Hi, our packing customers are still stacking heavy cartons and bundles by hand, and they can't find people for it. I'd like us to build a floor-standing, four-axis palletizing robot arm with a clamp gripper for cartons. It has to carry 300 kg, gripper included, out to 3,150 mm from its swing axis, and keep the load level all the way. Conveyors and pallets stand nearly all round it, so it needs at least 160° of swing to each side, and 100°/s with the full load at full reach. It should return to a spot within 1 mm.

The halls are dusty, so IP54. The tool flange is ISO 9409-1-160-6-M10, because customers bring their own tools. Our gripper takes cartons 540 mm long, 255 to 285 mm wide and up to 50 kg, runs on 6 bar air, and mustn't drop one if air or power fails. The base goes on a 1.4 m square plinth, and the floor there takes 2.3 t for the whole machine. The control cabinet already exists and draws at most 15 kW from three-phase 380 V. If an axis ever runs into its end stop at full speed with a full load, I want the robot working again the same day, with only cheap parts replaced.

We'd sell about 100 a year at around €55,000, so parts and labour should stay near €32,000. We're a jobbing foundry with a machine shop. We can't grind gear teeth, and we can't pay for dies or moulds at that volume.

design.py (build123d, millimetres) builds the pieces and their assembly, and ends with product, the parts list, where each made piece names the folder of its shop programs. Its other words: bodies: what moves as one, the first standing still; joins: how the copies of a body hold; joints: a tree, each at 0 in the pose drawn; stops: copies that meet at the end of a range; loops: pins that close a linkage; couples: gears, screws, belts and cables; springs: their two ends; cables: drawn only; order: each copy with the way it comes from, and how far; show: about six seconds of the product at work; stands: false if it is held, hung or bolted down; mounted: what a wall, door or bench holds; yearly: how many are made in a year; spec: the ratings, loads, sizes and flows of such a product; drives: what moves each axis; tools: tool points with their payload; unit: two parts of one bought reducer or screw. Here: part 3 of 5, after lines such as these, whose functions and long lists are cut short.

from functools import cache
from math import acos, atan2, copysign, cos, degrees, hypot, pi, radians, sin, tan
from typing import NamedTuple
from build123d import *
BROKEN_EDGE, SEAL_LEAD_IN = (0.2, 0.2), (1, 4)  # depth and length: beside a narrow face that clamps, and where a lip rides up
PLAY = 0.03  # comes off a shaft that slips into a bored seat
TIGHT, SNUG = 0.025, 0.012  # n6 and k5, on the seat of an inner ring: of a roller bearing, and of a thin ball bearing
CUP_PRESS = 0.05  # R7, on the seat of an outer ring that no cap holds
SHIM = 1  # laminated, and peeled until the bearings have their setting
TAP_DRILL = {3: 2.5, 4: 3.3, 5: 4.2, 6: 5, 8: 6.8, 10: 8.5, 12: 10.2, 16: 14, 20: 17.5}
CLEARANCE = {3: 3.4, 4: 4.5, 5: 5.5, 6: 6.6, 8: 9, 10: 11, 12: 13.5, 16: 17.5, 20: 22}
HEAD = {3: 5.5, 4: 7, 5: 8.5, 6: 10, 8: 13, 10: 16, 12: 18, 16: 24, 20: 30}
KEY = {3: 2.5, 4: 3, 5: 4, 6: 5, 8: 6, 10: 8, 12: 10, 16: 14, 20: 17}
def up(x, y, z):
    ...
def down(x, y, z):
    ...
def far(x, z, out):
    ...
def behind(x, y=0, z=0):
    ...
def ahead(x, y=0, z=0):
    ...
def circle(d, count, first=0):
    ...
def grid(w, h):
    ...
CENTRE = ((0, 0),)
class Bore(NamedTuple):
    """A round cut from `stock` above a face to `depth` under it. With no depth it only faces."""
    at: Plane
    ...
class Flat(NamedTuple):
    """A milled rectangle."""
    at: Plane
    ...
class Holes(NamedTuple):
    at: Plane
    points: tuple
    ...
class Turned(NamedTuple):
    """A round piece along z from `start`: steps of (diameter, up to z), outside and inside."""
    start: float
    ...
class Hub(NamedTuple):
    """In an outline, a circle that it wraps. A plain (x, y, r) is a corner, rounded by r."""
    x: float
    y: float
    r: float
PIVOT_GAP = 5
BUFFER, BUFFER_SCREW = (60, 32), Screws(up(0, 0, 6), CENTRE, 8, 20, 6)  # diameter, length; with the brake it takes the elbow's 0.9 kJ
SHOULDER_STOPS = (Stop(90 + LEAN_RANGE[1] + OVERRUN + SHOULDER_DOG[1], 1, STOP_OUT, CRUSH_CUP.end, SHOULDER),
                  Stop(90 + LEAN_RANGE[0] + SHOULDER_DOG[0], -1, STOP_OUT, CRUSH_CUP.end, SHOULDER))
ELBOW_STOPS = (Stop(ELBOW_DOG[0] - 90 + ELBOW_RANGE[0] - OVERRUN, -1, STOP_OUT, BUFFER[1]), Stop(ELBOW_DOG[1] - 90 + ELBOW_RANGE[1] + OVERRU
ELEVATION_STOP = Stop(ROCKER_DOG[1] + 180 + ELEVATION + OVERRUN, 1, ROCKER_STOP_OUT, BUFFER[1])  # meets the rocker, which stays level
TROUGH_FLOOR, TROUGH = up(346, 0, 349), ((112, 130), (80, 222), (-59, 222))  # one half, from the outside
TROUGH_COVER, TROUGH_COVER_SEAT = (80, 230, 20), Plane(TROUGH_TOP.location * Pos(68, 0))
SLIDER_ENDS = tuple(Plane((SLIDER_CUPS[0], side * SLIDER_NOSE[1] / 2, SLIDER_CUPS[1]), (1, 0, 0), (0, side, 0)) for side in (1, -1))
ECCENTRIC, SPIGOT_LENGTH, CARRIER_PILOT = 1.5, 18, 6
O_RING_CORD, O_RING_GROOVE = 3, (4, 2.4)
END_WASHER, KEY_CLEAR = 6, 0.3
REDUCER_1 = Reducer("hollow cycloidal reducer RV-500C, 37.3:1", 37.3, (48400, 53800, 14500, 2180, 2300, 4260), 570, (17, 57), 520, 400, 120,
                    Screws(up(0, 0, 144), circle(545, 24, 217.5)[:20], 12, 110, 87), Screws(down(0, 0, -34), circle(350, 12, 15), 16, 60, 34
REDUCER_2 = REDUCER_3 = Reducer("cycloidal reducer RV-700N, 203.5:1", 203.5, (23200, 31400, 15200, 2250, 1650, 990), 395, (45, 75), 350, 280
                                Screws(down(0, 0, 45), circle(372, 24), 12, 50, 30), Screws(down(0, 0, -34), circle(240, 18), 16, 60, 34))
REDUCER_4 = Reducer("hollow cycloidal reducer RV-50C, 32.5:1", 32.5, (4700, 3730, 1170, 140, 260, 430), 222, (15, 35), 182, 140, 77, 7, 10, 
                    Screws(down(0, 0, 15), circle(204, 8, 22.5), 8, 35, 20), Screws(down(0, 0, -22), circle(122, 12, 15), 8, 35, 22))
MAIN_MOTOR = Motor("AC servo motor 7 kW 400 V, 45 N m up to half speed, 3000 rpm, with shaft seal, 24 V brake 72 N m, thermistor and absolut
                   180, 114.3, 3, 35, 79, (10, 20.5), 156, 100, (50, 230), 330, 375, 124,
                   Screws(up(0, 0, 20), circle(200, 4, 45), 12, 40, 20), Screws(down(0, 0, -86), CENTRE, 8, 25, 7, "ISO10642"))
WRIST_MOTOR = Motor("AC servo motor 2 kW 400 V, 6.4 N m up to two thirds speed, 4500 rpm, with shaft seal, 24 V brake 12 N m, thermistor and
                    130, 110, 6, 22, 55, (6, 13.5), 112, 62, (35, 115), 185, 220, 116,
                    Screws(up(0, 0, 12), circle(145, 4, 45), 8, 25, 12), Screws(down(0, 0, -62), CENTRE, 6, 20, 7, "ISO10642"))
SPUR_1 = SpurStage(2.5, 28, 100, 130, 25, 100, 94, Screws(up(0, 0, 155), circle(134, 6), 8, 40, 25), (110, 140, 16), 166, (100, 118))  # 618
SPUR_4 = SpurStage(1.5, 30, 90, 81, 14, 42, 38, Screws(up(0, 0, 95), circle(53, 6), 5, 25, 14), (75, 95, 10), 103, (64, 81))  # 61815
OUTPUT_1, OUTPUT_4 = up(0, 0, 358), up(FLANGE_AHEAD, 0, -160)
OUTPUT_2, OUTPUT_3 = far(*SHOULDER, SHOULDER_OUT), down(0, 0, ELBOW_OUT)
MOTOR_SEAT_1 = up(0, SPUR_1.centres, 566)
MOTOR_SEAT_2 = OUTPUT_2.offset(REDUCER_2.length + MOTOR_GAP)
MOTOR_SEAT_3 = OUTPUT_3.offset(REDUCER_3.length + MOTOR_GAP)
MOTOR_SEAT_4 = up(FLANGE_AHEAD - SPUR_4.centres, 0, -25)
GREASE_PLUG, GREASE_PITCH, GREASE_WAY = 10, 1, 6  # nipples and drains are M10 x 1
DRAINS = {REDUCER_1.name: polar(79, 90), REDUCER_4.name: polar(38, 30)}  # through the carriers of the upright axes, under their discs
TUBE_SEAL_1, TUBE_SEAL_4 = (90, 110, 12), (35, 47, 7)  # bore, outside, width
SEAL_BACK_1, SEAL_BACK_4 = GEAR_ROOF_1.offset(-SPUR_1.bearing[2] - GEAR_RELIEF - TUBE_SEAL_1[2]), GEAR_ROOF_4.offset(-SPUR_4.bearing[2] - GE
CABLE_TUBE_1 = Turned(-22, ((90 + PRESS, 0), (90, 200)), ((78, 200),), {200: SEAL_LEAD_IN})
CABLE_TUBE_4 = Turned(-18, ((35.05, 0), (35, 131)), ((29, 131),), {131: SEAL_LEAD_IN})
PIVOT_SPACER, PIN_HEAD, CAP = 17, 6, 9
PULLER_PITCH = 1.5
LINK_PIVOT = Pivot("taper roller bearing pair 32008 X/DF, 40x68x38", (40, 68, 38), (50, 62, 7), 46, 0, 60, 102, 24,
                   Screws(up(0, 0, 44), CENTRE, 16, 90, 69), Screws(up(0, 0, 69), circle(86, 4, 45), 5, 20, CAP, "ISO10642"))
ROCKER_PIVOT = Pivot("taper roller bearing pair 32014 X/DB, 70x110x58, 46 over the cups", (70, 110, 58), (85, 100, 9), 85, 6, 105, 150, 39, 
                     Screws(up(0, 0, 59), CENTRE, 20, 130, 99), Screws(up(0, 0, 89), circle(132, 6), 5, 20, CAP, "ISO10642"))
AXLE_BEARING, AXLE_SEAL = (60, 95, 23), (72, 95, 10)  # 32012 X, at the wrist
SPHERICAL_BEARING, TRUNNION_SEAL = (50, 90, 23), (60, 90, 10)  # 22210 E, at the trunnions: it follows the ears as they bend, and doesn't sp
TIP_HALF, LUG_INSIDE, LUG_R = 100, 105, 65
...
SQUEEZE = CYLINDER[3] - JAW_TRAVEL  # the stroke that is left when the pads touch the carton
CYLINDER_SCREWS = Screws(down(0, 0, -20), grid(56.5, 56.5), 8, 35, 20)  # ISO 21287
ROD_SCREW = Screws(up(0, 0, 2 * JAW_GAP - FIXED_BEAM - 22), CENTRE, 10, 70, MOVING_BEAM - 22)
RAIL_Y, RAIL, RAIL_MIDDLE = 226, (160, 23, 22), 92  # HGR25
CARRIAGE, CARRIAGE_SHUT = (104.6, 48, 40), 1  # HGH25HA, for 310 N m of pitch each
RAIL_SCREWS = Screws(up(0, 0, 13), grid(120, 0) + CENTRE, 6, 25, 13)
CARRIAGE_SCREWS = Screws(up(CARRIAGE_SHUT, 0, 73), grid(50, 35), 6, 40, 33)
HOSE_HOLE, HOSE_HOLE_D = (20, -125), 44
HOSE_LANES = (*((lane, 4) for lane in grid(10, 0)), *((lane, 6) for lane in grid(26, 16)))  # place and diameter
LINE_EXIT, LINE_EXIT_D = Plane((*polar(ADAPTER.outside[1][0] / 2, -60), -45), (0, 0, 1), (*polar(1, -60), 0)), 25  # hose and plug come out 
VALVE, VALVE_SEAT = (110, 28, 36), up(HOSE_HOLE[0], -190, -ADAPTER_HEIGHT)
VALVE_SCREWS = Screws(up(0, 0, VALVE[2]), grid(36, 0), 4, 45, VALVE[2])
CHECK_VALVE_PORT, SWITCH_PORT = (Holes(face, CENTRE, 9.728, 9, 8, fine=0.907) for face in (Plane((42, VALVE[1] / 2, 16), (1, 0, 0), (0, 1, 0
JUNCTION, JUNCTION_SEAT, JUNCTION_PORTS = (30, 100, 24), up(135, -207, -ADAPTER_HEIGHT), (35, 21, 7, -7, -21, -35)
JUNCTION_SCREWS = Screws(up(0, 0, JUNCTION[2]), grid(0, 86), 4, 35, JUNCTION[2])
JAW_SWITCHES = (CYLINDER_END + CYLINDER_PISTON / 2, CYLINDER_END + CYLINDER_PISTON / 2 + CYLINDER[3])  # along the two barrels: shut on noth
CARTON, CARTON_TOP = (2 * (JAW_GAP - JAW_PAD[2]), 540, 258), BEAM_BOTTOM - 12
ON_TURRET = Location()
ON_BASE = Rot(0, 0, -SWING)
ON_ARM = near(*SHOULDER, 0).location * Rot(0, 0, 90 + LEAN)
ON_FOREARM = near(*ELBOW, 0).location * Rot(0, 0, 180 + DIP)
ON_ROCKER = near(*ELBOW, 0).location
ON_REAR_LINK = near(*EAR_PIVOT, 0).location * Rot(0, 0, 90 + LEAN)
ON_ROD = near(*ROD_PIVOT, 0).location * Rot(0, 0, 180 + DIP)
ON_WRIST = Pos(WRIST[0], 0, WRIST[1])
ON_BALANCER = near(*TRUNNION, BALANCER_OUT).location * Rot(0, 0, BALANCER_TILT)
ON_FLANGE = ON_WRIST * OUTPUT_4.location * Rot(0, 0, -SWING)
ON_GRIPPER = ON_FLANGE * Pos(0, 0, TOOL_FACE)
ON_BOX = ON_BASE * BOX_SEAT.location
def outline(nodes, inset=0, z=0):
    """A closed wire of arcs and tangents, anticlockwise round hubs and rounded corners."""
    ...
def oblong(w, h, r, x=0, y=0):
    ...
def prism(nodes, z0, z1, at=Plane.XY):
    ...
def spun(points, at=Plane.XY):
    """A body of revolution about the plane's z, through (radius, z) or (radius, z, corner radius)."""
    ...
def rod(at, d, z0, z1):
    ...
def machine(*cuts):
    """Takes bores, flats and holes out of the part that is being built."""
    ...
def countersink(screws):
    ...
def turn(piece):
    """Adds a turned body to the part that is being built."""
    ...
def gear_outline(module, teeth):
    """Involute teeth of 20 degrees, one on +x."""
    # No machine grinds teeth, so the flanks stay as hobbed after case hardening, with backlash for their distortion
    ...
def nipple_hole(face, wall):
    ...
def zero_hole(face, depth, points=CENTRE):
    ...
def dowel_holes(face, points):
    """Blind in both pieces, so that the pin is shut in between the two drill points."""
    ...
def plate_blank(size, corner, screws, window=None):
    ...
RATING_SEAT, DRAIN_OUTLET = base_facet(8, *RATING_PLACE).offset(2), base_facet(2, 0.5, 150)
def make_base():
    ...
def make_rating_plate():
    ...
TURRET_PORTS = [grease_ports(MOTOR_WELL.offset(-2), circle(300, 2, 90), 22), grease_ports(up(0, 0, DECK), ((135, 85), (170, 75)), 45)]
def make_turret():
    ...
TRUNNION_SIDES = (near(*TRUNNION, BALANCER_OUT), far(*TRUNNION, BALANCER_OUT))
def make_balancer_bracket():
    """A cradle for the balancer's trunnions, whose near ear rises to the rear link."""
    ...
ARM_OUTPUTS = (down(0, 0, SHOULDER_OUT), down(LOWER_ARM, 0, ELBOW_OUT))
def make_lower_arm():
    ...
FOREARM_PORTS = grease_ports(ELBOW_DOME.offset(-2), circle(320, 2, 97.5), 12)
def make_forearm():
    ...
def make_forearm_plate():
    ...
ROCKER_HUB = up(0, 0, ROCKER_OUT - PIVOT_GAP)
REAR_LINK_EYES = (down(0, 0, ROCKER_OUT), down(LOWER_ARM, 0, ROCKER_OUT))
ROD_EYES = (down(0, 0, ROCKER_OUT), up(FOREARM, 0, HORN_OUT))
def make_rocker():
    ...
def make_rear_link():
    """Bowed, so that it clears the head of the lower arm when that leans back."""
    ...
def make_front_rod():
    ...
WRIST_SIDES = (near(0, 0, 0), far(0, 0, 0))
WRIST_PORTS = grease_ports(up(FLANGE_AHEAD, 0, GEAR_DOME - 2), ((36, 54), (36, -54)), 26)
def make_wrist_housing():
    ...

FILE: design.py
def make_spring_guide():
    outside, bore, length = SPRING_GUIDE
    with BuildPart() as guide:
        with BuildSketch(up(0, 0, PISTON_SEATS[0])):
            Circle(outside / 2)
            Circle(bore / 2, mode=Mode.SUBTRACT)
        extrude(amount=-length)
        chamfer(guide.faces().sort_by(Axis.Z)[0].outer_wire().edges(), GUIDE_NOSE)
        machine(SPRING_GUIDE_SCREWS.tapped())
    return guide.part


def make_balancer_rear_cover():
    with BuildPart() as cover:
        turn(REAR_COVER)
        countersink(REAR_COVER_SCREWS)
        countersink(GUIDE_BAR_SCREW)
    return cover.part


def make_guide_bar():
    with BuildPart() as bar:
        turn(GUIDE_BAR)
        machine(GUIDE_BAR_SCREW.tapped())
    return bar.part


ROD_EYE_OUTLINE = (Hub(0, 0, 48), (EYE_NECK, -30, 4), (EYE_NECK, 30, 4))
ROD_EYE_CUTS = [Bore(up(0, 0, EYE_WIDTH / 2), EYE_BEARING[1] - CUP_PRESS, (EYE_WIDTH + EYE_BEARING[2]) / 2, stock=0, fit=True), Bore(up(0, 0, -EYE_BEARING[2] / 2), 60, 5, stock=0),
                Holes(behind(EYE_NECK), CENTRE, EYE_THREAD, 50, 46, fine=ROD_PITCH)]


def make_rod_eye():
    with BuildPart() as eye:
        extrude(Face(outline(ROD_EYE_OUTLINE)), EYE_WIDTH / 2, both=True)
        machine(*ROD_EYE_CUTS)
    return eye.part


def coil(spring):
    # They are wound with opposite hands, closed and ground flat at both ends, and go out to be shot-peened and preset before they are phosphated.
    with BuildPart() as tube:
        with BuildSketch():
            Circle(spring["outer"] / 2)
            Circle(spring["outer"] / 2 - spring["wire"], mode=Mode.SUBTRACT)
        extrude(amount=spring["fitted_length"])
    return tube.part


def make_outer_spring():
    return coil(OUTER_SPRING)


def make_inner_spring():
    return coil(INNER_SPRING)


def make_trunnion_pin():
    with BuildPart() as pin:
        turn(TRUNNION_PIN)
        countersink(TRUNNION_SCREWS)
        machine(*TRUNNION_HOLES)
    return pin.part


def make_eye_pin():
    with BuildPart() as pin:
        turn(EYE_PIN)
        countersink(EYE_PIN_SCREWS)
        machine(*EYE_PIN_HOLES)
    return pin.part


def make_eye_spacer():
    with BuildPart() as spacer:
        turn(EYE_SPACER)
    return spacer.part

# ================================================================ Pivots
def pin_sizes(pivot):
    bore, end = pivot.bearing[0], pivot.bearing_end + PIN_HEAD
    return Turned(-pivot.spigot, ((bore - PLAY, PIVOT_SPACER - 1), (bore + TIGHT, pivot.bearing_end), (pivot.abutment_d, end)),
                  ((CLEARANCE[pivot.screw.d], pivot.screw.at.origin.Z), (HEAD[pivot.screw.d] + PULLER_PITCH, end)), {pivot.bearing_end: BROKEN_EDGE})


def puller_thread(pivot):
    """In the mouth of a pin, to draw it out of its bearing."""
    bore, end = pin_sizes(pivot).inside[-1]
    return Holes(up(0, 0, end), CENTRE, bore + PULLER_PITCH, 14, 11, fine=PULLER_PITCH)


def spacer_sizes(pivot):
    track = ((pivot.seal[0], PIVOT_SPACER - 3.5),) * (pivot.seal[0] > pivot.abutment_d)
    return Turned(0, (*track, (pivot.abutment_d, PIVOT_SPACER)), ((pivot.bearing[0] + 0.1, PIVOT_SPACER),), {PIVOT_SPACER: BROKEN_EDGE} if track else {})


def cap_sizes(pivot):
    start, z = pivot.cup_end + SHIM, pivot.bearing_end
    return Turned(start, ((pivot.bearing[1] - CAP_PLAY, z + PIVOT_GAP), (pivot.cap_d, z + PIVOT_GAP + CAP)), ((pivot.cup_abutment_d, z + PIN_HEAD + 2),),
                  {start: BROKEN_EDGE} if pivot.cup_inset else {})


def shim_sizes(pivot):
    """Peeled until the cap clamps the cups just as it seats."""
    return pivot.cup_abutment_d, pivot.bearing[1] - 0.5


def cap_nipple(cap):
    return nipple_hole(up(0, 0, cap.end), cap.end - cap.inside[0][1])


def turned_part(sizes, screws=None, holes=()):
    with BuildPart() as piece:
        turn(sizes)
        machine(*holes)
        if screws:
            countersink(screws)
    return piece.part


def make_link_pin():
    return turned_part(pin_sizes(LINK_PIVOT), holes=[puller_thread(LINK_PIVOT)])


def make_link_spacer():
    return turned_part(spacer_sizes(LINK_PIVOT))


def make_link_cap():
    return turned_part(cap_sizes(LINK_PIVOT), LINK_PIVOT.cap_screws, [cap_nipple(cap_sizes(LINK_PIVOT))])


def make_rocker_pin():
    return turned_part(pin_sizes(ROCKER_PIVOT), holes=[puller_thread(ROCKER_PIVOT)])


def make_rocker_spacer():
    return turned_part(spacer_sizes(ROCKER_PIVOT))


def make_rocker_cap():
    return turned_part(cap_sizes(ROCKER_PIVOT), ROCKER_PIVOT.cap_screws, [cap_nipple(cap_sizes(ROCKER_PIVOT))])


def make_wrist_pin():
    return turned_part(WRIST_PIN, holes=WRIST_PIN_PULLERS)


def make_wrist_spacer():
    return turned_part(WRIST_SPACER)


def make_wrist_cap():
    return turned_part(WRIST_CAP, WRIST_CAP_SCREWS, [cap_nipple(WRIST_CAP)])


# ================================================================ Spur stages, tubes and tool flange
def wheel_blank(stage):
    (bore, shoulder), top, end = stage.hub, stage.seat + stage.width, stage.bearing_z + stage.bearing[2]
    return Turned(stage.seat, ((stage.module * (stage.wheel + 2), top), (shoulder, stage.bearing_z), (stage.bearing[0] + SNUG, end)),
                  ((stage.pilot_d, top),) * (bore > stage.pilot_d) + ((bore, end),))


def pinion_blank(stage, motor):
    start = -motor.shaft - 1
    return Turned(start, ((stage.module * (stage.pinion + 2), start + stage.width + 4), (round(1.6 * motor.shaft_d), motor.shoulder)), ((motor.shaft_d, motor.shoulder),))


def washer_sizes(motor):
    return Turned(-motor.shaft - 1 - END_WASHER, ((motor.shaft_d + 11, -motor.shaft - 1),))


def centre_gear(stage):
    with BuildPart() as gear:
        turn(wheel_blank(stage))
        extrude(gear_outline(stage.module, stage.wheel), 2 * stage.seat, dir=(0, 0, 1), mode=Mode.INTERSECT)
        machine(stage.screws.through())
    return gear.part


def pinion(stage, motor):
    with BuildPart() as gear:
        turn(pinion_blank(stage, motor))
        extrude(gear_outline(stage.module, stage.pinion), 2 * motor.shaft, dir=(0, 0, -1), mode=Mode.INTERSECT)
        Box(motor.key[1] + KEY_CLEAR, motor.key[0], 4 * motor.shaft, align=(Align.MIN, Align.CENTER, Align.CENTER), mode=Mode.SUBTRACT)  # DIN 6885
    return gear.part


def make_turret_centre_gear():
    return centre_gear(SPUR_1)


def make_wrist_centre_gear():
    return centre_gear(SPUR_4)


def make_turret_pinion():
    return pinion(SPUR_1, MAIN_MOTOR)


def make_wrist_pinion():
    return pinion(SPUR_4, WRIST_MOTOR)


def make_turret_pinion_retainer():
    return turned_part(washer_sizes(MAIN_MOTOR), MAIN_MOTOR.end_screw)


def make_wrist_pinion_retainer():
    return turned_part(washer_sizes(WRIST_MOTOR), WRIST_MOTOR.end_screw)


def make_base_cable_tube():
    return turned_part(CABLE_TUBE_1)


def make_wrist_cable_tube():
    return turned_part(CABLE_TUBE_4)


FLANGE_DRAIN = down(*DRAINS[REDUCER_4.name], TOOL_FLANGE.inside[0][1])
TOOL_FLANGE_CUTS = [Holes(down(0, 0, TOOL_FACE), TOOL_SCREWS.points, TAP_DRILL[TOOL_SCREWS.d], TOOL_FLANGE.end - TOOL_FACE + 1),
                    REDUCER_4.carrier_screws.seats(-TOOL_FACE - REDUCER_4.carrier_screws.grip), REDUCER_4.carrier_screws.through(),
                    TOOL_SCREWS.on(up(0, 0, TOOL_FACE)).tapped(), dowel_holes(down(0, 0, TOOL_FACE), TOOL_DOWEL),
                    Holes(FLANGE_DRAIN, CENTRE, GREASE_PLUG, 29, 12, fine=GREASE_PITCH), zero_hole(ahead(-TOOL_FLANGE.outside[0][0] / 2, 0, -15), 12)]


def make_tool_flange():
    with BuildPart() as flange:
        turn(TOOL_FLANGE)
        machine(*TOOL_FLANGE_CUTS)
    return flange.part


# ================================================================ Covers, grommets and the conduit's post
INLET_ENTRIES, OUTLET_ENTRIES = (CONDUIT_INLET, INLET_ENTRY), (OUTLET_ENTRY,)


def cover_blank(entries=()):
    with BuildSketch() as blank:
        add(plate_blank(COVER, 10, COVER_SCREWS))
        for entry in entries:
            with Locations((entry.origin.X, 0)):
                Circle(ENTRY_HOLE / 2, mode=Mode.SUBTRACT)
    return blank.sketch


def entry_holes(entries):
    return [Holes(entry, INLET_SCREWS.points, INLET_SCREWS.d, SHEET + 4, SHEET + 2) for entry in entries]


def make_arm_cover():
    with BuildPart() as cover:
        extrude(cover_blank(), SHEET)
    return cover.part


def make_inlet_cover():
    with BuildPart() as cover:
        extrude(cover_blank(INLET_ENTRIES), SHEET)
        machine(*entry_holes(INLET_ENTRIES))
    return cover.part


def make_outlet_cover():
    with BuildPart() as cover:
        extrude(cover_blank(OUTLET_ENTRIES), SHEET)
        machine(*entry_holes(OUTLET_ENTRIES))
    return cover.part


def post_blank():
    with BuildSketch() as blank:
        Polygon(*POST, align=None)
        fillet(blank.vertices(), 4)
        with Locations(*((place.position.X, 0) for place in POST_SCREWS.places(Location()))):
            Circle(CLEARANCE[POST_SCREWS.d] / 2, mode=Mode.SUBTRACT)
    return blank.sketch


def make_conduit_post():
    with BuildPart() as post:
        extrude(post_blank(), POST_THICK)
        machine(POST_HOLDER_SCREWS.tapped())
    return post.part


def cable_bracket_blank():
    with BuildSketch() as blank:
        add(Face(outline(CABLE_BRACKET)))
        with Locations(WRIST_ENTRY.origin):
            Circle(ENTRY_HOLE / 2, mode=Mode.SUBTRACT)
        with Locations(*(place.position for place in CABLE_BRACKET_SCREWS.places(Location()))):
            Circle(CLEARANCE[CABLE_BRACKET_SCREWS.d] / 2, mode=Mode.SUBTRACT)
    return blank.sketch


WRIST_ENTRY_HOLES = Holes(WRIST_ENTRY, INLET_SCREWS.points, INLET_SCREWS.d, POST_THICK + 4, POST_THICK + 2)


def make_wrist_cable_bracket():
    with BuildPart() as bracket:
        extrude(cable_bracket_blank(), POST_THICK)
        machine(WRIST_ENTRY_HOLES)
    return bracket.part


def grommet(d, lanes):
    """Grips each cable in a hole of its own; a slit to the rim lets it in from the side."""
    with BuildPart() as disc:
        with BuildSketch():
            Circle(d / 2)
            for place, cable_d in lanes:
                with Locations(place):
                    Circle((cable_d - GROMMET_GRIP) / 2, mode=Mode.SUBTRACT)
                    Rectangle(d, GROMMET_SLIT, degrees(atan2(place[1], place[0])), (Align.MIN, Align.CENTER), Mode.SUBTRACT)
        extrude(amount=GROMMET)
    return disc.part


def make_harness_grommet():
    return grommet(HARNESS_RING.inside[0][0] + GROMMET_PRESS, HARNESS_LANES.values())


def make_hose_grommet():
    return grommet(HOSE_HOLE_D + GROMMET_PRESS, HOSE_LANES)


def make_harness_clamp_ring():
    return turned_part(HARNESS_RING, holes=[HARNESS_SCREWS.through()])


# ================================================================ Gripper
def jaw_seat(side, y):
    return Plane((side * JAW_GAP, y, JAW_MIDDLE[1]), (0, side, 0), (side, 0, 0))


FIXED_JAWS, MOVING_JAWS = ([jaw_seat(side, way * JAW_MIDDLE[0]) for way in (-1, 1)] for side in (-1, 1))
CYLINDER_SEATS = [behind(FIXED_BEAM - JAW_GAP, way * CYLINDER_Y, CYLINDER_Z) for way in (-1, 1)]
RAIL_SEATS = [down(RAIL_MIDDLE, way * RAIL_Y, PLATE_UNDERSIDE) for way in (-1, 1)]
ADAPTER_CUTS = [Holes(up(0, 0, 0), TOOL_SCREWS.points, CLEARANCE[TOOL_SCREWS.d], ADAPTER_HEIGHT + 1), Holes(LINE_EXIT, CENTRE, LINE_EXIT_D, 64),
                dowel_holes(up(0, 0, 0), TOOL_DOWEL), dowel_holes(down(0, 0, -ADAPTER_HEIGHT), TOOL_DOWEL)]
TOP_PLATE_OUTLINE = oblong(TOP_PLATE[1] - TOP_PLATE[0], TOP_PLATE[2], 10, (TOP_PLATE[0] + TOP_PLATE[1]) / 2)
TOP_PLATE_CUTS = [
    TOOL_SCREWS.through(), *(RAIL_SCREWS.on(seat).tapped() for seat in RAIL_SEATS),
    Bore(up(0, 0, -ADAPTER_HEIGHT), 100, TOP_PLATE[3] + 0.5, stock=0, fit=True), Bore(up(*HOSE_HOLE, -ADAPTER_HEIGHT), HOSE_HOLE_D, TOP_PLATE[3] + 0.5, stock=0),
    BEAM_SCREWS.through(), VALVE_SCREWS.on(VALVE_SEAT).tapped(), JUNCTION_SCREWS.on(JUNCTION_SEAT).tapped(), dowel_holes(up(0, 0, -ADAPTER_HEIGHT), TOOL_DOWEL),
]
FIXED_BEAM_BOX = ((-JAW_GAP, -TOP_PLATE[2] / 2, BEAM_BOTTOM), (FIXED_BEAM - JAW_GAP, TOP_PLATE[2] / 2, PLATE_UNDERSIDE))
FIXED_BEAM_CUTS = [BEAM_SCREWS.tapped(), *(screws.on(seat).tapped() for seat in FIXED_JAWS for screws in (JAW_SCREWS, STRIP_SCREWS)),
                   *(cut for seat in CYLINDER_SEATS for cut in (CYLINDER_SCREWS.on(seat).seats(FIXED_BEAM - CYLINDER_SCREWS.grip), CYLINDER_SCREWS.on(seat).through()))]
MOVING_BEAM_BOX = ((JAW_GAP - MOVING_BEAM, -TOP_PLATE[2] / 2, BEAM_BOTTOM), (JAW_GAP, TOP_PLATE[2] / 2, PLATE_UNDERSIDE - BEAM_CLEAR))
MOVING_BEAM_CUTS = [
    *(Flat(up(JAW_GAP - MOVING_BEAM / 2, way * (RAIL_Y + 12), PLATE_UNDERSIDE - CARRIAGE[2]), MOVING_BEAM + 30, CARRIAGE[1] + 28, CARRIAGE[2] - BEAM_CLEAR) for way in (-1, 1)),
    *(cut for seat in RAIL_SEATS for cut in (CARRIAGE_SCREWS.on(seat).seats(7), CARRIAGE_SCREWS.on(seat).through())),
    *(screws.on(seat).tapped() for seat in MOVING_JAWS for screws in (JAW_SCREWS, STRIP_SCREWS)),
    *(cut for seat in CYLINDER_SEATS for cut in (ROD_SCREW.on(seat).seats(MOVING_BEAM - ROD_SCREW.grip), ROD_SCREW.on(seat).through())),
]


def make_gripper_adapter():
    with BuildPart() as adapter:
        turn(ADAPTER)
        machine(*ADAPTER_CUTS)
    return adapter.part


def top_plate_blank():
    return Face(outline(TOP_PLATE_OUTLINE, z=PLATE_UNDERSIDE))


def make_gripper_plate():
    with BuildPart() as plate:
        extrude(top_plate_blank(), TOP_PLATE[3], dir=(0, 0, 1))
        machine(*TOP_PLATE_CUTS)
    return plate.part


def beam(box, cuts):
    with BuildPart() as bar:
        with Locations(box[0]):
            Box(*(Vector(box[1]) - Vector(box[0])), align=Align.MIN)
        machine(*cuts)
    return bar.part


def make_fixed_beam():
    return beam(FIXED_BEAM_BOX, FIXED_BEAM_CUTS)


def make_moving_beam():
    return beam(MOVING_BEAM_BOX, MOVING_BEAM_CUTS)


def jaw_blank():
    (x, y), (tab_x, tab_y) = (JAW[0] / 2, JAW[1] / 2), (JAW_TAB[0] / 2, JAW[1] / 2 - JAW_TAB[1])
    corners = ((x, -y), (x, tab_y), (tab_x, tab_y), (tab_x, y), (-tab_x, y), (-tab_x, tab_y), (-x, tab_y), (-x, -y))
    return Face(outline([(*corner, JAW_CORNER) for corner in corners]))


def make_jaw_plate():
    with BuildPart() as jaw:
        extrude(jaw_blank(), JAW[2])
        countersink(JAW_SCREWS)
        machine(STRIP_SCREWS.through(-JAW_STRIP[2]))
    return jaw.part


def strip_blank():
    return plate_blank(JAW_STRIP, 3, STRIP_SCREWS)


def make_jaw_strip():
    """Spreads the pull of the lower screws over the plate."""
    with BuildPart() as strip:
        extrude(strip_blank(), JAW_STRIP[2])
    return strip.part


def make_jaw_pad():
    with BuildPart() as rubber:
        with BuildSketch():
            RectangleRounded(*JAW_PAD[:2], JAW_CORNER)
        extrude(amount=JAW_PAD[2])
    return rubber.part


# ================================================================ Bought parts
def sleeve(inner, outer, z0, z1, edge=0):
    """A plain ring, with its edges broken."""
    a, b = inner / 2, outer / 2
    if not edge:
        return spun([(a, z0), (b, z0), (b, z1), (a, z1)])
    return spun([(a + edge, z0), (b - edge, z0), (b, z0 + edge), (b, z1 - edge), (b - edge, z1), (a + edge, z1), (a, z1 - edge), (a, z0 + edge)])


def block(w, h, z0, z1, x=0, y=0):
    return Solid.make_box(w, h, z1 - z0, up(x - w / 2, y - h / 2, z0))


@cache
def make_screw(standard, d, length):
    r, tip = d / 2, [(0, -length), (d / 2 - 0.6, -length), (d / 2, 0.6 - length)]
    head, key = {"ISO4762": ([(r, 0), (HEAD[d] / 2, 0), (HEAD[d] / 2, 0.9 * d), (0.44 * HEAD[d], d), (0, d)], KEY[d]),
                 "ISO7380": ([(r, 0), (0.95 * d, 0), (0.95 * d, 0.1 * d), (0.7 * d, 0.4 * d), (0.4 * d, 0.55 * d), (0, 0.55 * d)], 0.6 * d),
                 "ISO4026": ([(r, 0), (0, 0)], 0.5 * d),
                 "ISO10642": ([(r, -0.62 * d), (1.12 * d, 0), (0, 0)], 0.63 * d)}[standard]
    with BuildPart() as screw:
        add(spun(tip + head))
        with BuildSketch(up(0, 0, head[-1][1])):
            RegularPolygon(key / 2, 6, major_radius=False)
        extrude(amount=-0.6 * key, mode=Mode.SUBTRACT)
    return screw.part


def screwed(screws, *frames):
    return [place * make_screw(screws.standard, screws.d, screws.length) for place in screws.places(*frames)]


def groove(o_ring):
    middle = o_ring + O_RING_CORD
    return sleeve(middle - O_RING_GROOVE[0], middle + O_RING_GROOVE[0], 0, O_RING_GROOVE[1])


def make_o_ring(bore):
    return Solid.make_torus((bore + O_RING_CORD) / 2, O_RING_CORD / 2)


def carrier_o_ring(unit):
    return unit.hub_d + 50


def case_o_ring(unit):
    """Its bore, and where it lies on the case's spigot."""
    return unit.spigot_d - 5, unit.flange[1] + SPIGOT_LENGTH / 2


# The reducers have their catalogue's outer sizes and ratings; their screw circles are to be taken from the supplier's drawing, and teeth, pins and the orbit of the discs are left undrawn
def make_reducer_case(unit):
    race_r, pins_r = unit.carrier_d / 2 + unit.race, (unit.carrier_d + unit.race) / 2
    pilot_r, pilot_end = (unit.spigot_d - PLAY) / 2, unit.flange[1] + SPIGOT_LENGTH
    with BuildPart() as case:
        add(spun([(race_r, unit.nose), (pilot_r, unit.nose), (pilot_r, unit.flange[0]), (unit.flange_d / 2, unit.flange[0]), (unit.flange_d / 2, unit.flange[1]), (pilot_r, unit.flange[1]),
                  (pilot_r, pilot_end - 1), (pilot_r - 1, pilot_end), (race_r + 5, pilot_end), (race_r + 5, unit.hold_face), (race_r, unit.hold_face),
                  (race_r, unit.discs[1]), (pins_r, unit.discs[1]), (pins_r, unit.discs[0]), (race_r, unit.discs[0])]))
        groove_z = case_o_ring(unit)[1] - O_RING_GROOVE[0] / 2
        add(sleeve(unit.spigot_d - 2 * O_RING_GROOVE[1], unit.flange_d, groove_z, groove_z + O_RING_GROOVE[0]), mode=Mode.SUBTRACT)
        from_above = unit.case_screws.at.z_dir.Z > 0
        add([rod(up(*point, 0), unit.case_screws.d if from_above else CLEARANCE[unit.case_screws.d], *unit.flange) for point in unit.case_screws.points], mode=Mode.SUBTRACT)
    return case.part


def make_reducer_carrier(unit):
    hollow, pilot_r = unit.gear_d > unit.hub_d, (unit.carrier_d - PLAY) / 2
    with BuildPart() as carrier:
        add(spun([(0, 0), (pilot_r - 1, 0), (pilot_r, 1), (pilot_r, unit.discs[0]), (0, unit.discs[0])]))
        add([rod(up(*point, 0), 2 * unit.crank_d, *unit.discs) for point in circle(unit.crank_circle, 3, 60)])
        add(rod(Plane.XY, unit.carrier_d, unit.discs[1], unit.hold_face))
        add(rod(Plane.XY, unit.hub_d + 2, 0 if hollow else unit.discs[0], unit.length), mode=Mode.SUBTRACT)
        if hollow:
            add(rod(Plane.XY, unit.hub_d + 2 * unit.input_race, unit.hold_face - unit.input_race, unit.hold_face), mode=Mode.SUBTRACT)
            add(rod(up(*DRAINS[unit.name], 0), 9, 0, unit.discs[0]), mode=Mode.SUBTRACT)
        add([rod(up(*point, 0), unit.crank_d, unit.discs[0] - 8, unit.length) for point in circle(unit.crank_circle, 3)], mode=Mode.SUBTRACT)
        add([spun(ball_track(unit.carrier_d, unit.race, PLAY), Plane(place)) for place in race_places(unit, Location())], mode=Mode.SUBTRACT)
        add(groove(carrier_o_ring(unit)), mode=Mode.SUBTRACT)
        machine(unit.carrier_screws.tapped())
    return carrier.part


def make_reducer_disc(unit):
    z0, z1 = unit.discs[0] + 0.5, sum(unit.discs) / 2 - 0.5
    with BuildPart() as disc:
        add(sleeve(unit.hub_d + 8, unit.carrier_d + unit.race - 2 * ECCENTRIC - 1, z0, z1))
        add([rod(up(*point, 0), unit.crank_d + 8, z0, z1) for point in circle(unit.crank_circle, 3)], mode=Mode.SUBTRACT)
        add([rod(up(*point, 0), 2 * unit.crank_d + 5, z0, z1) for point in circle(unit.crank_circle, 3, 60)], mode=Mode.SUBTRACT)
    return disc.part


def make_reducer_crank(unit):
    middle = sum(unit.discs) / 2
    with BuildPart() as crank:
        add(rod(Plane.XY, unit.crank_d, unit.discs[0] - 8, unit.length))
        add([rod(up(ECCENTRIC, 0, 0), unit.crank_d + 8, unit.discs[0] + 0.5, middle), rod(up(-ECCENTRIC, 0, 0), unit.crank_d + 8, middle, unit.discs[1] - 0.5)])
        add(rod(Plane.XY, unit.crank_circle - unit.gear_d - 1, unit.hold_face + 2, unit.length - 2))
    return crank.part


def ball_track(d, w, play=0):
    r = d / 2 - play
    return [(r + 0.1 * w, 0.88 * w), (r - 0.15 * w, 0.63 * w), (r - 0.15 * w, 0.37 * w), (r + 0.1 * w, 0.12 * w)]


def ball_race(d, w):
    """The outer ring and its balls; the inner race is ground on what turns in it."""
    r = d / 2
    return spun([*ball_track(d, w), (r + 0.6 * w, 0.2 * w), (r + 0.6 * w, 0), (r + w, 0), (r + w, w), (r + 0.6 * w, w), (r + 0.6 * w, 0.8 * w)])


def make_reducer_bearing(unit):
    return ball_race(unit.carrier_d, unit.race)


def make_lip_seal(bore, outside, width):
    """The lip is drawn as moulded, smaller than its shaft."""
    a, b = bore / 2, outside / 2
    return spun([(a + 0.8, 0), (b, 0), (b, width), (b - 1.5, width), (b - 1.5, 2), (a + 2.2, 2), (a + 2.2, 0.85 * width), (a + 0.4, 0.85 * width), (a - 0.07 * (b - a), 0.65 * width)])


def make_input_gear(unit):
    """Keyed on the motor's shaft; on the motor's z."""
    with BuildPart() as gear:
        add(sleeve(MAIN_MOTOR.shaft_d, unit.hub_d, -MAIN_MOTOR.shaft - 1, MAIN_MOTOR.shoulder))
        add(block(MAIN_MOTOR.key[1] + KEY_CLEAR, MAIN_MOTOR.key[0], -MAIN_MOTOR.shaft - 1, 0, (MAIN_MOTOR.key[1] + KEY_CLEAR) / 2), mode=Mode.SUBTRACT)
        add(rod(Plane.XY, unit.hub_d, -MAIN_MOTOR.shaft - 1 - END_WASHER, -MAIN_MOTOR.shaft - 1))
        countersink(MAIN_MOTOR.end_screw)
    return gear.part


def make_hollow_input_gear(unit, stage):
    with BuildPart() as gear:
        add(sleeve(stage.bore, unit.hub_d, unit.discs[1], unit.hold_face + 2))
        add(spun(ball_track(unit.hub_d, unit.input_race, PLAY), up(0, 0, unit.hold_face - unit.input_race)), mode=Mode.SUBTRACT)
        add(sleeve(stage.bore, unit.gear_d, unit.hold_face + 2, stage.seat))
        add(sleeve(stage.bore, stage.pilot_d - PLAY, stage.seat, stage.seat + 6))
        machine(stage.screws.tapped())
    return gear.part


def motor_rooms(motor):
    """Where the two bearings and the brake begin, and a bearing's sizes."""
    width = round(motor.shaft_d / 2)
    return 6, motor.stack[1] + 18, motor.stack[1] + 24 + width, (motor.shaft_d + 5, 2 * motor.shaft_d + 10, width)


def motor_plugs(motor):
    """The mouths of the power plug and the encoder plug."""
    return (motor.square / 2 + 36, 0, motor.stack[1] + 2), (0.3 * motor.square + 34, 0, (motor.brake_end + motor.length) / 2)


def make_motor_frame(motor):
    front, rear, brake, bearing = motor_rooms(motor)
    pilot_r = (motor.spigot_d - PLAY) / 2
    notch = motor.square - 2 * motor.screws.points[0][0] + HEAD[motor.screws.d] + 4
    with BuildPart() as frame:
        add(prism(oblong(motor.square, motor.square, 10), 0, brake))
        add([prism(oblong(notch, notch, 10, *corner), motor.screws.grip, brake) for corner in grid(motor.square, motor.square)], mode=Mode.SUBTRACT)
        add(spun([(0, -motor.spigot), (pilot_r, -motor.spigot), (pilot_r, brake), (motor.stator_d / 2 + 4, brake), (motor.stator_d / 2 + 4, motor.brake_end, 6),
                  (0.3 * motor.square, motor.brake_end), (0.3 * motor.square, motor.length, 8), (0, motor.length)]))
        add([rod(behind(*plug), d, -40, 0) for plug, d in zip(motor_plugs(motor), (0.22 * motor.square, 22))])
        add([rod(Plane.XY, d, z0, z1) for d, z0, z1 in (
            (bearing[0] + 1, -motor.spigot, motor.brake_end), (bearing[1], front, rear + bearing[2]), (motor.stator_d, motor.stack[0] - 16, motor.stack[1] + 16),
            (motor.stator_d - 10, brake, motor.brake_end - 6), (0.6 * motor.square - 8, motor.brake_end, motor.length - 5))], mode=Mode.SUBTRACT)
        add(groove(motor.o_ring), mode=Mode.SUBTRACT)
        machine(motor.screws.through())
    return frame.part


def make_motor_stator(motor):
    with BuildPart() as stator:
        add(sleeve(motor.rotor_d + 2, motor.stator_d, *motor.stack))
        add(sleeve(motor.rotor_d + 10, motor.stator_d - 12, motor.stack[0] - 14, motor.stack[1] + 14, 5))
    return stator.part


def make_motor_rotor(motor):
    front, rear, _, bearing = motor_rooms(motor)
    with BuildPart() as rotor:
        turn(Turned(-motor.shaft, ((motor.shaft_d, motor.shoulder), (bearing[0] - 0.04, front + bearing[2] + 0.05), (bearing[0] + 8, motor.stack[0]), (motor.rotor_d, motor.stack[1]),
                                   (bearing[0] + 8, rear - 0.05), (bearing[0] - 0.04, motor.brake_end - 8), (10, motor.length - 14))))
        add(block(8, motor.key[0], 4 - motor.shaft, -motor.spigot - 6, motor.key[1] - 4))
        machine(motor.end_screw.tapped())
    return rotor.part


def make_motor_bearing(motor):
    bore, outside, width = motor_rooms(motor)[3]
    return sleeve(bore, outside, 0, width, 1)


def make_motor_brake(motor):
    return sleeve(motor.shaft_d + 6, motor.stator_d - 10, motor_rooms(motor)[2], motor.brake_end - 6, 2)


def make_motor_encoder(motor):
    return sleeve(11, 58, motor.brake_end, motor.length - 10, 1)


def taper_rings(sizes, pair="", inset=0):
    """The cone with its rollers, and the cup, of a taper roller bearing or of a pair: DF face to face, DB back to back."""
    a, b, w = sizes[0] / 2, sizes[1] / 2, sizes[2]
    low, high, z0, z1, edge = a + 0.62 * (b - a), a + 0.85 * (b - a), inset, w - inset, 0.5 if inset else 1
    race = {"": [(low, z0), (high, z1)], "DF": [(low, z0), (high, w / 2), (low, z1)], "DB": [(high, z0), (low, w / 2), (high, z1)]}[pair]
    rollers = spun([(a + 2, z0), *((r - PLAY, z) for r, z in race), (a + 2, z1)]) & sleeve(2 * a, 2 * b, 1.5, w - 1.5)
    return sleeve(2 * a, a + b, 0, w, 1) + rollers, spun([*race[::-1], (b - edge, z0), (b, z0 + edge), (b, z1 - edge), (b - edge, z1)])


def spherical_rings(sizes):
    """The inner ring with its two rows of rollers, and the outer ring, whose race is a sphere."""
    bore, outside, width = sizes
    race, rollers = (Pos(0, 0, width / 2) * Solid.make_sphere(0.455 * outside - play) for play in (0, PLAY))
    return sleeve(bore, bore + 10, 0, width, 1) + (sleeve(bore + 4, outside, 2, width - 2) & rollers), sleeve(bore, outside, 0, width, 1) - race


def ball_rings(sizes):
    """The inner ring with its row of balls, and the outer ring with its groove."""
    bore, outside, width = sizes
    ring = 0.3 * (outside - bore)
    track, balls = (Pos(0, 0, width / 2) * Solid.make_torus((bore + outside) / 4, ring / 2 - play) for play in (0, PLAY))
    return sleeve(bore, bore + ring, 0, width, 0.6) + balls, sleeve(outside - ring, outside, 0, width, 0.6) - track


def roller_rings(sizes):
    bore, outside, width = sizes
    inner = sleeve(bore, bore + 8, -width / 2, width / 2, 0.8) + sleeve(bore + 4, outside - 7, 4 - width / 2, width / 2 - 4)
    outer = sleeve(bore + 9, outside, -width / 2, width / 2 - 0.5, 0.8) - sleeve(bore, outside - 6.94, 3.9 - width / 2, width / 2 - 3.9)
    return inner, outer


def make_diamond_pin():
    """Round below; above, it bears only across the line to the round dowel, which lies along x."""
    d, length = DOWEL
    with BuildPart() as pin:
        turn(Turned(0, ((d + 0.015, length / 2), (d - 0.04, length))))
        with BuildSketch(up(0, 0, length / 2)):
            Circle(d)
            Polygon((0.35 * d, 0), (0, 0.65 * d), (-0.35 * d, 0), (0, -0.65 * d), align=None, mode=Mode.SUBTRACT)
        extrude(amount=length, mode=Mode.SUBTRACT)
    return pin.part


def make_lock_nut():
    with BuildPart() as nut:
        with BuildSketch():
            RegularPolygon(LOCK_NUT[0] / 2, 6, major_radius=False)
            Circle(EYE_THREAD / 2, mode=Mode.SUBTRACT)
        extrude(amount=LOCK_NUT[1])
    return nut.part


def make_buffer():
    with BuildPart() as buffer:
        add(spun([(0, 0), (BUFFER[0] / 2, 0), (BUFFER[0] / 2, BUFFER[1], 5), (0, BUFFER[1])]))
        machine(BUFFER_SCREW.seats(BUFFER[1]), BUFFER_SCREW.through())
    return buffer.part


def make_fitting(thread, length, hexagon, height, bore=0):
    """Anything that screws into a wall by a hexagon: gland, plug, nipple, button, air inlet."""
    with BuildPart() as fitting:
        with BuildSketch():
            RegularPolygon(hexagon / 2, 6, major_radius=False)
        extrude(amount=4)
        add(spun([(0, -length), (thread / 2, -length), (thread / 2, 0), (0.45 * hexagon, 0), (0.45 * hexagon, height, 1.5), (0, height)]))
        if bore:
            Hole(bore / 2)
    return fitting.part


def make_conduit_holder(height=HOLDER_HEIGHT, ball=0):
    axis = behind(0, 0, height)
    with BuildPart() as holder:
        add(prism(oblong(36, 92, 6), 0, HOLDER_SCREWS.grip))
        add(block(30, 44, 0, height))
        if ball:
            face = ROCKER_FACE - RING_SEAT.origin.Z + 1
            add([block(face, 14, 0, HOLDER_SCREWS.grip, face / 2, -38), prism(((-88, -40, 6), (-30, -40, 6), (-30, 28, 6), (-72, 28, 10)), 0, SHEET, behind(face))])
        add(spun([(0, -30), (ball, -30, 26), (ball, 30, 26), (0, 30)], axis) if ball else sleeve(30, 60, -16, 16, 2).moved(axis.location))
        add(spun([(0, -31), (34, -31), (CONDUIT_D / 2 + 2, 0), (34, 31), (0, 31)], axis) if ball else rod(axis, CONDUIT_D + 2, -31, 31), mode=Mode.SUBTRACT)
        machine(HOLDER_SCREWS.through(), HOLDER_SCREWS.seats(2 * height))
    return holder.part


def split_entry(height, ways):
    with BuildPart() as fitting:
        add(prism(oblong(ENTRY_FLANGE, ENTRY_FLANGE, 6), 0, INLET_SCREWS.grip))
        add([rod(Plane.XY, 54, 0, height), rod(Plane.XY, ENTRY_HOLE - 0.6, -SHEET - 2, 0)])
        add([rod(up(*place, 0), d, start, height) for place, d, start in ways], mode=Mode.SUBTRACT)
        machine(INLET_SCREWS.through())
    return fitting.part


def make_conduit_fitting():
    return split_entry(45, [((0, 0), 36, -SHEET - 2), ((0, 0), CONDUIT_D + 2, 20)])


def make_cable_entry(lanes):
    return split_entry(ENTRY_HEIGHT, [(place, d + 0.4, -SHEET - 2) for place, d in lanes.values()])


def make_earth_lug():
    x, height = LUG_BARREL
    with BuildPart() as lug:
        add([rod(Plane.XY, 12, 0, LUG_THICK), block(x, 5, 0, LUG_THICK, x / 2), rod(up(x, 0, 0), 6, 0, height)])
        machine(EARTH_SCREW.through())
    return lug.part


def make_socket():
    with BuildPart() as socket:
        add(prism(oblong(43, 114, 4), 0, SOCKET_SCREWS.grip))
        add(prism(oblong(43, 93, 5), 0, 29))
        add(prism(oblong(SOCKET_CUTOUT[0] - 1, SOCKET_CUTOUT[1] - 2, 3), -22, 0))
        add(prism(oblong(35, 85, 3), 14, 29), mode=Mode.SUBTRACT)
        add([rod(up(x, y, 0), 3, 14, 25) for x in (-8, 8) for y in range(-35, 36, 10)])
        add([rod(behind(0, y, 16), 8, -28.5, 28.5) - rod(behind(0, y, 16), 8, -20, 20) for y in (-28, 28)])
        for side in (1, -1):
            add([block(3, 34, 10, 34, x, side * 39) for x in (-26.5, 26.5)] + [block(56, 4, 26, 34, 0, side * 58)])
        machine(SOCKET_SCREWS.through())
    return socket.part


def make_cylinder_barrel():
    square, length, bore, stroke = CYLINDER
    with BuildPart() as barrel:
        add(prism(oblong(square, square, 8), 0, length))
        add([rod(Plane.XY, bore, CYLINDER_END, CYLINDER_END + CYLINDER_PISTON + stroke), rod(Plane.XY, 16.06, CYLINDER_END, length)], mode=Mode.SUBTRACT)
        machine(CYLINDER_SCREWS.tapped())
    return barrel.part


def make_cylinder_rod():
    start = CYLINDER_END + SQUEEZE
    with BuildPart() as piston:
        add([rod(Plane.XY, CYLINDER[2] - 0.1, start, start + CYLINDER_PISTON), rod(Plane.XY, 16, start, ROD_SCREW.at.origin.Z - ROD_SCREW.grip)])
        machine(ROD_SCREW.tapped())
    return piston.part


def rail_body(play, length):
    half, top = RAIL[1] / 2 + play, RAIL[2] + play
    side = [(half, 0), (half, 8), (half - 3, 11), (half - 3, 13 - play), (half, 16 - play), (half, top)]
    return Solid.extrude(Face(Wire.make_polygon([(-length / 2, y, z) for y, z in side + [(-y, z) for y, z in side[::-1]]])), (length, 0, 0))


def make_rail():
    with BuildPart() as rail:
        add(rail_body(0, RAIL[0]))
        machine(RAIL_SCREWS.seats(10), RAIL_SCREWS.through())
    return rail.part


def make_carriage():
    with BuildPart() as carriage:
        add(block(*CARRIAGE[:2], 5.5, CARRIAGE[2], CARRIAGE_SHUT))
        add(rail_body(0.03, RAIL[0]), mode=Mode.SUBTRACT)
        machine(CARRIAGE_SCREWS.tapped())
    return carriage.part


def make_valve():
    with BuildPart() as valve:
        add(prism(oblong(*VALVE[:2], 3), 0, VALVE[2]))
        machine(VALVE_SCREWS.through(), CHECK_VALVE_PORT, SWITCH_PORT)
    return valve.part


def make_junction_box():
    """The tool cable's M12 plug goes in at its end; the two coils and three switches have an M8 socket each, and the sixth is capped."""
    with BuildPart() as box:
        add(prism(oblong(*JUNCTION[:2], 4), 0, JUNCTION[2]))
        add(rod(far(0, JUNCTION[2] / 2, 0), 15, 0, JUNCTION[1] / 2 + 14))
        add([rod(ahead(0, y, JUNCTION[2] / 2), 9, 0, JUNCTION[0] / 2 + 4) for y in JUNCTION_PORTS])
        machine(JUNCTION_SCREWS.through())
    return box.part


def make_carton():
    with BuildPart() as carton:
        Box(*CARTON, align=(Align.CENTER, Align.CENTER, Align.MAX))
        fillet(carton.edges(), 5)
    return carton.part


# ================================================================ Assembly
def placed(frame, *planes):
    return [frame * plane.location for plane in planes]


def copies(part, *places):
    return [place * part for place in places]


def disc_places(unit, frame):
    return [frame * Pos(ECCENTRIC, 0, 0), frame * Pos(-ECCENTRIC, 0, (unit.discs[1] - unit.discs[0]) / 2)]


def crank_places(unit, frame):
    return [frame * Pos(*point) for point in circle(unit.crank_circle, 3)]


def race_places(unit, frame):
    return [frame * Pos(0, 0, z) for z in (unit.discs[0] - unit.race, unit.discs[1])]


def spigot_seal(unit, frame):
    bore, z = case_o_ring(unit)
    return frame * Pos(0, 0, z) * make_o_ring(bore)


def input_bearing(unit, frame):
    return frame * Pos(0, 0, unit.hold_face - unit.input_race) * ball_race(unit.hub_d, unit.input_race)


def reducer_seal(unit, frame):
    return frame * Pos(0, 0, unit.nose) * make_lip_seal(unit.carrier_d, unit.carrier_d + 2 * unit.race, unit.race / 2)

AT_1, AT_2, AT_3, AT_4 = OUTPUT_1.location, OUTPUT_2.location, ON_FOREARM * OUTPUT_3.location, ON_WRIST * OUTPUT_4.location
AT_CARRIER_2, AT_CARRIER_3 = placed(ON_ARM, *ARM_OUTPUTS)
AT_MOTORS = [MOTOR_SEAT_1.location * Rot(0, 0, 180), MOTOR_SEAT_2.location, ON_FOREARM * MOTOR_SEAT_3.location]
AT_WRIST_MOTOR = ON_WRIST * MOTOR_SEAT_4.location * Rot(0, 0, 90)
AT_ROTORS = [AT_MOTORS[0] * Rot(0, 0, 180 / SPUR_1.pinion), *AT_MOTORS[1:]]
AT_WRIST_ROTOR = ON_WRIST * MOTOR_SEAT_4.location * Rot(0, 0, 180 / SPUR_4.pinion)
IN_GROOVE = Pos(0, 0, O_RING_GROOVE[1] / 2)
AT_PIVOTS = placed(ON_REAR_LINK, *REAR_LINK_EYES) + placed(ON_ROD, *ROD_EYES)
AT_ROCKER_HUB = ON_ROCKER * ROCKER_HUB.location
ON_SPACER, IN_EYE = Pos(0, 0, PIVOT_SPACER), Pos(0, 0, PIVOT_GAP + 1)
AT_LUGS, AT_TRUNNIONS = placed(ON_WRIST, *WRIST_SIDES), placed(ON_TURRET, *TRUNNION_SIDES)
AT_AXLE_BEARINGS, AT_TRUNNION_BEARINGS = [side * down(0, 0, WRIST_BEARING_END).location for side in AT_LUGS], [side * Pos(0, 0, TRUNNION_BEARING) for side in AT_TRUNNIONS]
AT_AXLE_SEALS, AT_TRUNNION_SEALS = [side * Pos(0, 0, LUG_INSIDE + 4) for side in AT_LUGS], [side * Pos(0, 0, SHELL_BOSS - TRUNNION_SEAL[2]) for side in AT_TRUNNIONS]
AT_EYE, AT_LUG = ON_BALANCER * Pos(EYE_AHEAD, 0, 0), ON_ARM * Pos(*LUG)
AT_PISTON, AT_SPRINGS, AT_INNER_SPRING, AT_REAR_COVER = placed(ON_BALANCER, behind(EYE_AHEAD), behind(SPRING_SEAT), behind(INNER_SEAT), REAR_COVER_SEAT)
AT_SLIDER, AT_TROUGH, AT_RATING = placed(ON_BASE, TROUGH_FLOOR, TROUGH_COVER_SEAT, RATING_SEAT)
AT_CUPS = placed(Plane.XZ.location, *(stop.seat for stop in SHOULDER_STOPS)) + placed(AT_SLIDER, *SLIDER_ENDS)
AT_BUFFERS = placed(ON_FOREARM, *(stop.seat for stop in (*ELBOW_STOPS, ELEVATION_STOP)))
AT_NIPPLES = [frame * Pos(0, 0, piece.end) for frames, piece in (
    (AT_PIVOTS, cap_sizes(LINK_PIVOT)), ([AT_ROCKER_HUB], cap_sizes(ROCKER_PIVOT)), (AT_LUGS, WRIST_CAP), (AT_TRUNNIONS, TRUNNION_PIN), ([AT_LUG], EYE_PIN)) for frame in frames]
AT_PORTS = [frame * ports.at.location * Pos(*point) for frame, ports in ((ON_TURRET, TURRET_PORTS[0]), (ON_TURRET, TURRET_PORTS[1]), (ON_FOREARM, FOREARM_PORTS), (ON_WRIST, WRIST_PORTS)) for point in ports.points]
AT_COVERS = placed(ON_ARM, *ARM_WINDOWS) + placed(ON_FOREARM, *FOREARM_WINDOWS)
AT_CABLE_BRACKET = ON_WRIST * CABLE_BRACKET_FACE.location
AT_ENTRIES = AT_COVERS[2] * INLET_ENTRY.location, AT_COVERS[3] * OUTLET_ENTRY.location, AT_CABLE_BRACKET * WRIST_ENTRY.location
AT_BOX_GLANDS = placed(ON_BOX, *(down(*point, 0) for point in BOX_GLANDS.values()))
AT_EARTHS = [*placed(ON_BASE, *BASE_EARTHS), TURRET_EARTH.location, ON_FOREARM * FOREARM_EARTH.location, ON_WRIST * WRIST_EARTH.location]
AT_HARNESS = HARNESS_SEAT.location
AT_INLET = AT_COVERS[2] * CONDUIT_INLET.location
AT_POST = POST_SEAT.location
AT_HOLDERS, AT_RING = placed(ON_ARM, *ARM_HOLDERS) + placed(AT_POST, POST_HOLDER), ON_ROCKER * RING_SEAT.location
AT_PANEL, AT_BOARD = placed(ON_BOX, PANEL, BOARD_SEAT)
AT_SOCKETS = [AT_PANEL * Pos(*point) for point in SOCKETS]
AT_JAWS, AT_CYLINDERS, AT_RAILS = placed(ON_GRIPPER, *FIXED_JAWS, *MOVING_JAWS), placed(ON_GRIPPER, *CYLINDER_SEATS), placed(ON_GRIPPER, *RAIL_SEATS)
AT_VALVE, AT_ZERO = ON_GRIPPER * VALVE_SEAT.location, ON_BASE * ZERO_SEAT.location
AT_CHECK_VALVE, AT_PRESSURE_SWITCH = placed(AT_VALVE, CHECK_VALVE_PORT.at, SWITCH_PORT.at)
AT_JUNCTION, AT_FOREARM_PLATE = ON_GRIPPER * JUNCTION_SEAT.location, ON_FOREARM * FOREARM_PLATE_SEAT.location
AT_JAW_SWITCHES = [barrel * Plane((side * CYLINDER[0] / 2, 22, along), (0, 0, 1), (side, 0, 0)).location for barrel, side, along in zip(AT_CYLINDERS, (1, -1), JAW_SWITCHES)]
AT_DOWELS = [frame * Plane((*point, -DOWEL[1] / 2), Vector(points[1]) - Vector(points[0]), (0, 0, 1)).location for frame, points in ((Pos(0, 0, DECK), BRACKET_DOWELS), (AT_ZERO, ZERO_DOWELS)) for point in points]

if __name__ == "__main__":
    link_cone, link_cup = taper_rings(LINK_PIVOT.bearing, "DF")
    rocker_cone, rocker_cup = taper_rings(ROCKER_PIVOT.bearing, "DB", ROCKER_PIVOT.cup_inset)
    axle_cone, axle_cup = taper_rings(AXLE_BEARING)
    trunnion_inner, trunnion_outer = spherical_rings(SPHERICAL_BEARING)
    eye_inner, eye_outer = roller_rings(EYE_BEARING)
    turret_gear_inner, turret_gear_outer = ball_rings(SPUR_1.bearing)
    wrist_gear_inner, wrist_gear_outer = ball_rings(SPUR_4.bearing)
    dowel = turned_part(Turned(0, (DOWEL,)))
    assembly = Compound(children=[
        ON_BASE * make_base(),  # Base-1
        ON_TURRET * make_turret(),  # Turret-1
        ON_TURRET * make_balancer_bracket(),  # Balancer bracket-1
        ON_ARM * make_lower_arm(),  # Lower arm-1
        ON_FOREARM * make_forearm(),  # Forearm-1
        ON_WRIST * make_wrist_housing(),  # Wrist housing-1
        ON_ROCKER * make_rocker(),  # Rocker-1
        ON_REAR_LINK * make_rear_link(),  # Rear link-1
        ON_ROD * make_front_rod(),  # Front rod-1
        ON_FLANGE * make_tool_flange(),  # Tool flange-1
        *screwed(BRACKET_SCREWS, ON_TURRET),  # Bracket screw
        *copies(dowel, AT_DOWELS[0], ON_GRIPPER * Pos(*TOOL_DOWEL[0], -DOWEL[1] / 2), AT_DOWELS[2], ON_GRIPPER * Pos(*TOOL_DOWEL[0], -ADAPTER_HEIGHT - DOWEL[1] / 2)),  # Dowel
        *copies(make_diamond_pin(), AT_DOWELS[1], AT_DOWELS[3]),  # Diamond pin
        AT_RATING * make_rating_plate(),  # Rating plate-1
        *screwed(RATING_SCREWS, AT_RATING),  # Rating plate screw
        AT_FOREARM_PLATE * make_forearm_plate(),  # Forearm plate-1
        *screwed(FOREARM_PLATE_SCREWS, AT_FOREARM_PLATE),  # Forearm plate screw

        AT_1 * make_reducer_case(REDUCER_1),  # Reducer 1 case-1
        ON_BASE * AT_1 * make_reducer_carrier(REDUCER_1),  # Reducer 1 carrier-1
        *copies(make_reducer_disc(REDUCER_1), *disc_places(REDUCER_1, ON_BASE * AT_1)),  # Reducer 1 cycloid disc
        *copies(make_reducer_crank(REDUCER_1), *crank_places(REDUCER_1, ON_BASE * AT_1)),  # Reducer 1 crankshaft
        *copies(make_reducer_bearing(REDUCER_1), *race_places(REDUCER_1, AT_1)),  # Reducer 1 main bearing
        reducer_seal(REDUCER_1, AT_1),  # Reducer 1 seal-1
        AT_1 * make_hollow_input_gear(REDUCER_1, SPUR_1),  # Reducer 1 input gear-1
        input_bearing(REDUCER_1, AT_1),  # Reducer 1 input bearing-1
        AT_1 * IN_GROOVE * make_o_ring(carrier_o_ring(REDUCER_1)),  # Axis 1 O-ring-1
        spigot_seal(REDUCER_1, AT_1),  # Axis 1 case O-ring-1
        *screwed(REDUCER_1.case_screws, AT_1),  # Axis 1 case screw
        *screwed(REDUCER_1.carrier_screws, ON_BASE * AT_1),  # Axis 1 output screw

        AT_2 * make_reducer_case(REDUCER_2),  # Reducer 2 case-1
        AT_CARRIER_2 * make_reducer_carrier(REDUCER_2),  # Reducer 2 carrier-1
        *copies(make_reducer_disc(REDUCER_2), *disc_places(REDUCER_2, AT_CARRIER_2)),  # Reducer 2 cycloid disc
        *copies(make_reducer_crank(REDUCER_2), *crank_places(REDUCER_2, AT_CARRIER_2)),  # Reducer 2 crankshaft
        *copies(make_reducer_bearing(REDUCER_2), *race_places(REDUCER_2, AT_2)),  # Reducer 2 main bearing
        reducer_seal(REDUCER_2, AT_2),  # Reducer 2 seal-1
        AT_ROTORS[1] * make_input_gear(REDUCER_2),  # Reducer 2 input gear-1
        AT_2 * IN_GROOVE * make_o_ring(carrier_o_ring(REDUCER_2)),  # Axis 2 O-ring-1
        spigot_seal(REDUCER_2, AT_2),  # Axis 2 case O-ring-1
        *screwed(REDUCER_2.case_screws, AT_2),  # Axis 2 case screw
        *screwed(REDUCER_2.carrier_screws, AT_CARRIER_2),  # Axis 2 output screw

        AT_3 * make_reducer_case(REDUCER_3),  # Reducer 3 case-1
        AT_CARRIER_3 * make_reducer_carrier(REDUCER_3),  # Reducer 3 carrier-1
        *copies(make_reducer_disc(REDUCER_3), *disc_places(REDUCER_3, AT_CARRIER_3)),  # Reducer 3 cycloid disc
        *copies(make_reducer_crank(REDUCER_3), *crank_places(REDUCER_3, AT_CARRIER_3)),  # Reducer 3 crankshaft
        *copies(make_reducer_bearing(REDUCER_3), *race_places(REDUCER_3, AT_3)),  # Reducer 3 main bearing
        reducer_seal(REDUCER_3, AT_3),  # Reducer 3 seal-1
        AT_ROTORS[2] * make_input_gear(REDUCER_3),  # Reducer 3 input gear-1
        AT_3 * IN_GROOVE * make_o_ring(carrier_o_ring(REDUCER_3)),  # Axis 3 O-ring-1
        spigot_seal(REDUCER_3, AT_3),  # Axis 3 case O-ring-1
        *screwed(REDUCER_3.case_screws, AT_3),  # Axis 3 case screw
        *screwed(REDUCER_3.carrier_screws, AT_CARRIER_3),  # Axis 3 output screw

        AT_4 * make_reducer_case(REDUCER_4),  # Reducer 4 case-1
        ON_FLANGE * make_reducer_carrier(REDUCER_4),  # Reducer 4 carrier-1
        *copies(make_reducer_disc(REDUCER_4), *disc_places(REDUCER_4, ON_FLANGE)),  # Reducer 4 cycloid disc
        *copies(make_reducer_crank(REDUCER_4), *crank_places(REDUCER_4, ON_FLANGE)),  # Reducer 4 crankshaft
        *copies(make_reducer_bearing(REDUCER_4), *race_places(REDUCER_4, AT_4)),  # Reducer 4 main bearing
        reducer_seal(REDUCER_4, AT_4),  # Reducer 4 seal-1
        AT_4 * make_hollow_input_gear(REDUCER_4, SPUR_4),  # Reducer 4 input gear-1
        input_bearing(REDUCER_4, AT_4),  # Reducer 4 input bearing-1
        AT_4 * IN_GROOVE * make_o_ring(carrier_o_ring(REDUCER_4)),  # Axis 4 O-ring-1
        spigot_seal(REDUCER_4, AT_4),  # Axis 4 case O-ring-1
        *screwed(REDUCER_4.case_screws, AT_4),  # Axis 4 case screw
        *screwed(REDUCER_4.carrier_screws, ON_FLANGE),  # Axis 4 output screw

        AT_1 * make_turret_centre_gear(),  # Turret centre gear-1
        *screwed(SPUR_1.screws, AT_1),  # Turret gear screw
        AT_1 * Pos(0, 0, SPUR_1.bearing_z) * turret_gear_inner,  # Turret gear bearing inner-1
        AT_1 * Pos(0, 0, SPUR_1.bearing_z) * turret_gear_outer,  # Turret gear bearing outer-1
        AT_ROTORS[0] * make_turret_pinion(),  # Turret pinion-1
        AT_ROTORS[0] * make_turret_pinion_retainer(),  # Turret pinion retainer-1
        AT_1 * make_base_cable_tube(),  # Base cable tube-1
        SEAL_BACK_1.location * make_lip_seal(*TUBE_SEAL_1),  # Turret tube seal-1
        AT_4 * make_wrist_centre_gear(),  # Wrist centre gear-1
        *screwed(SPUR_4.screws, AT_4),  # Wrist gear screw
        AT_4 * Pos(0, 0, SPUR_4.bearing_z) * wrist_gear_inner,  # Wrist gear bearing inner-1
        AT_4 * Pos(0, 0, SPUR_4.bearing_z) * wrist_gear_outer,  # Wrist gear bearing outer-1
        AT_WRIST_ROTOR * make_wrist_pinion(),  # Wrist pinion-1
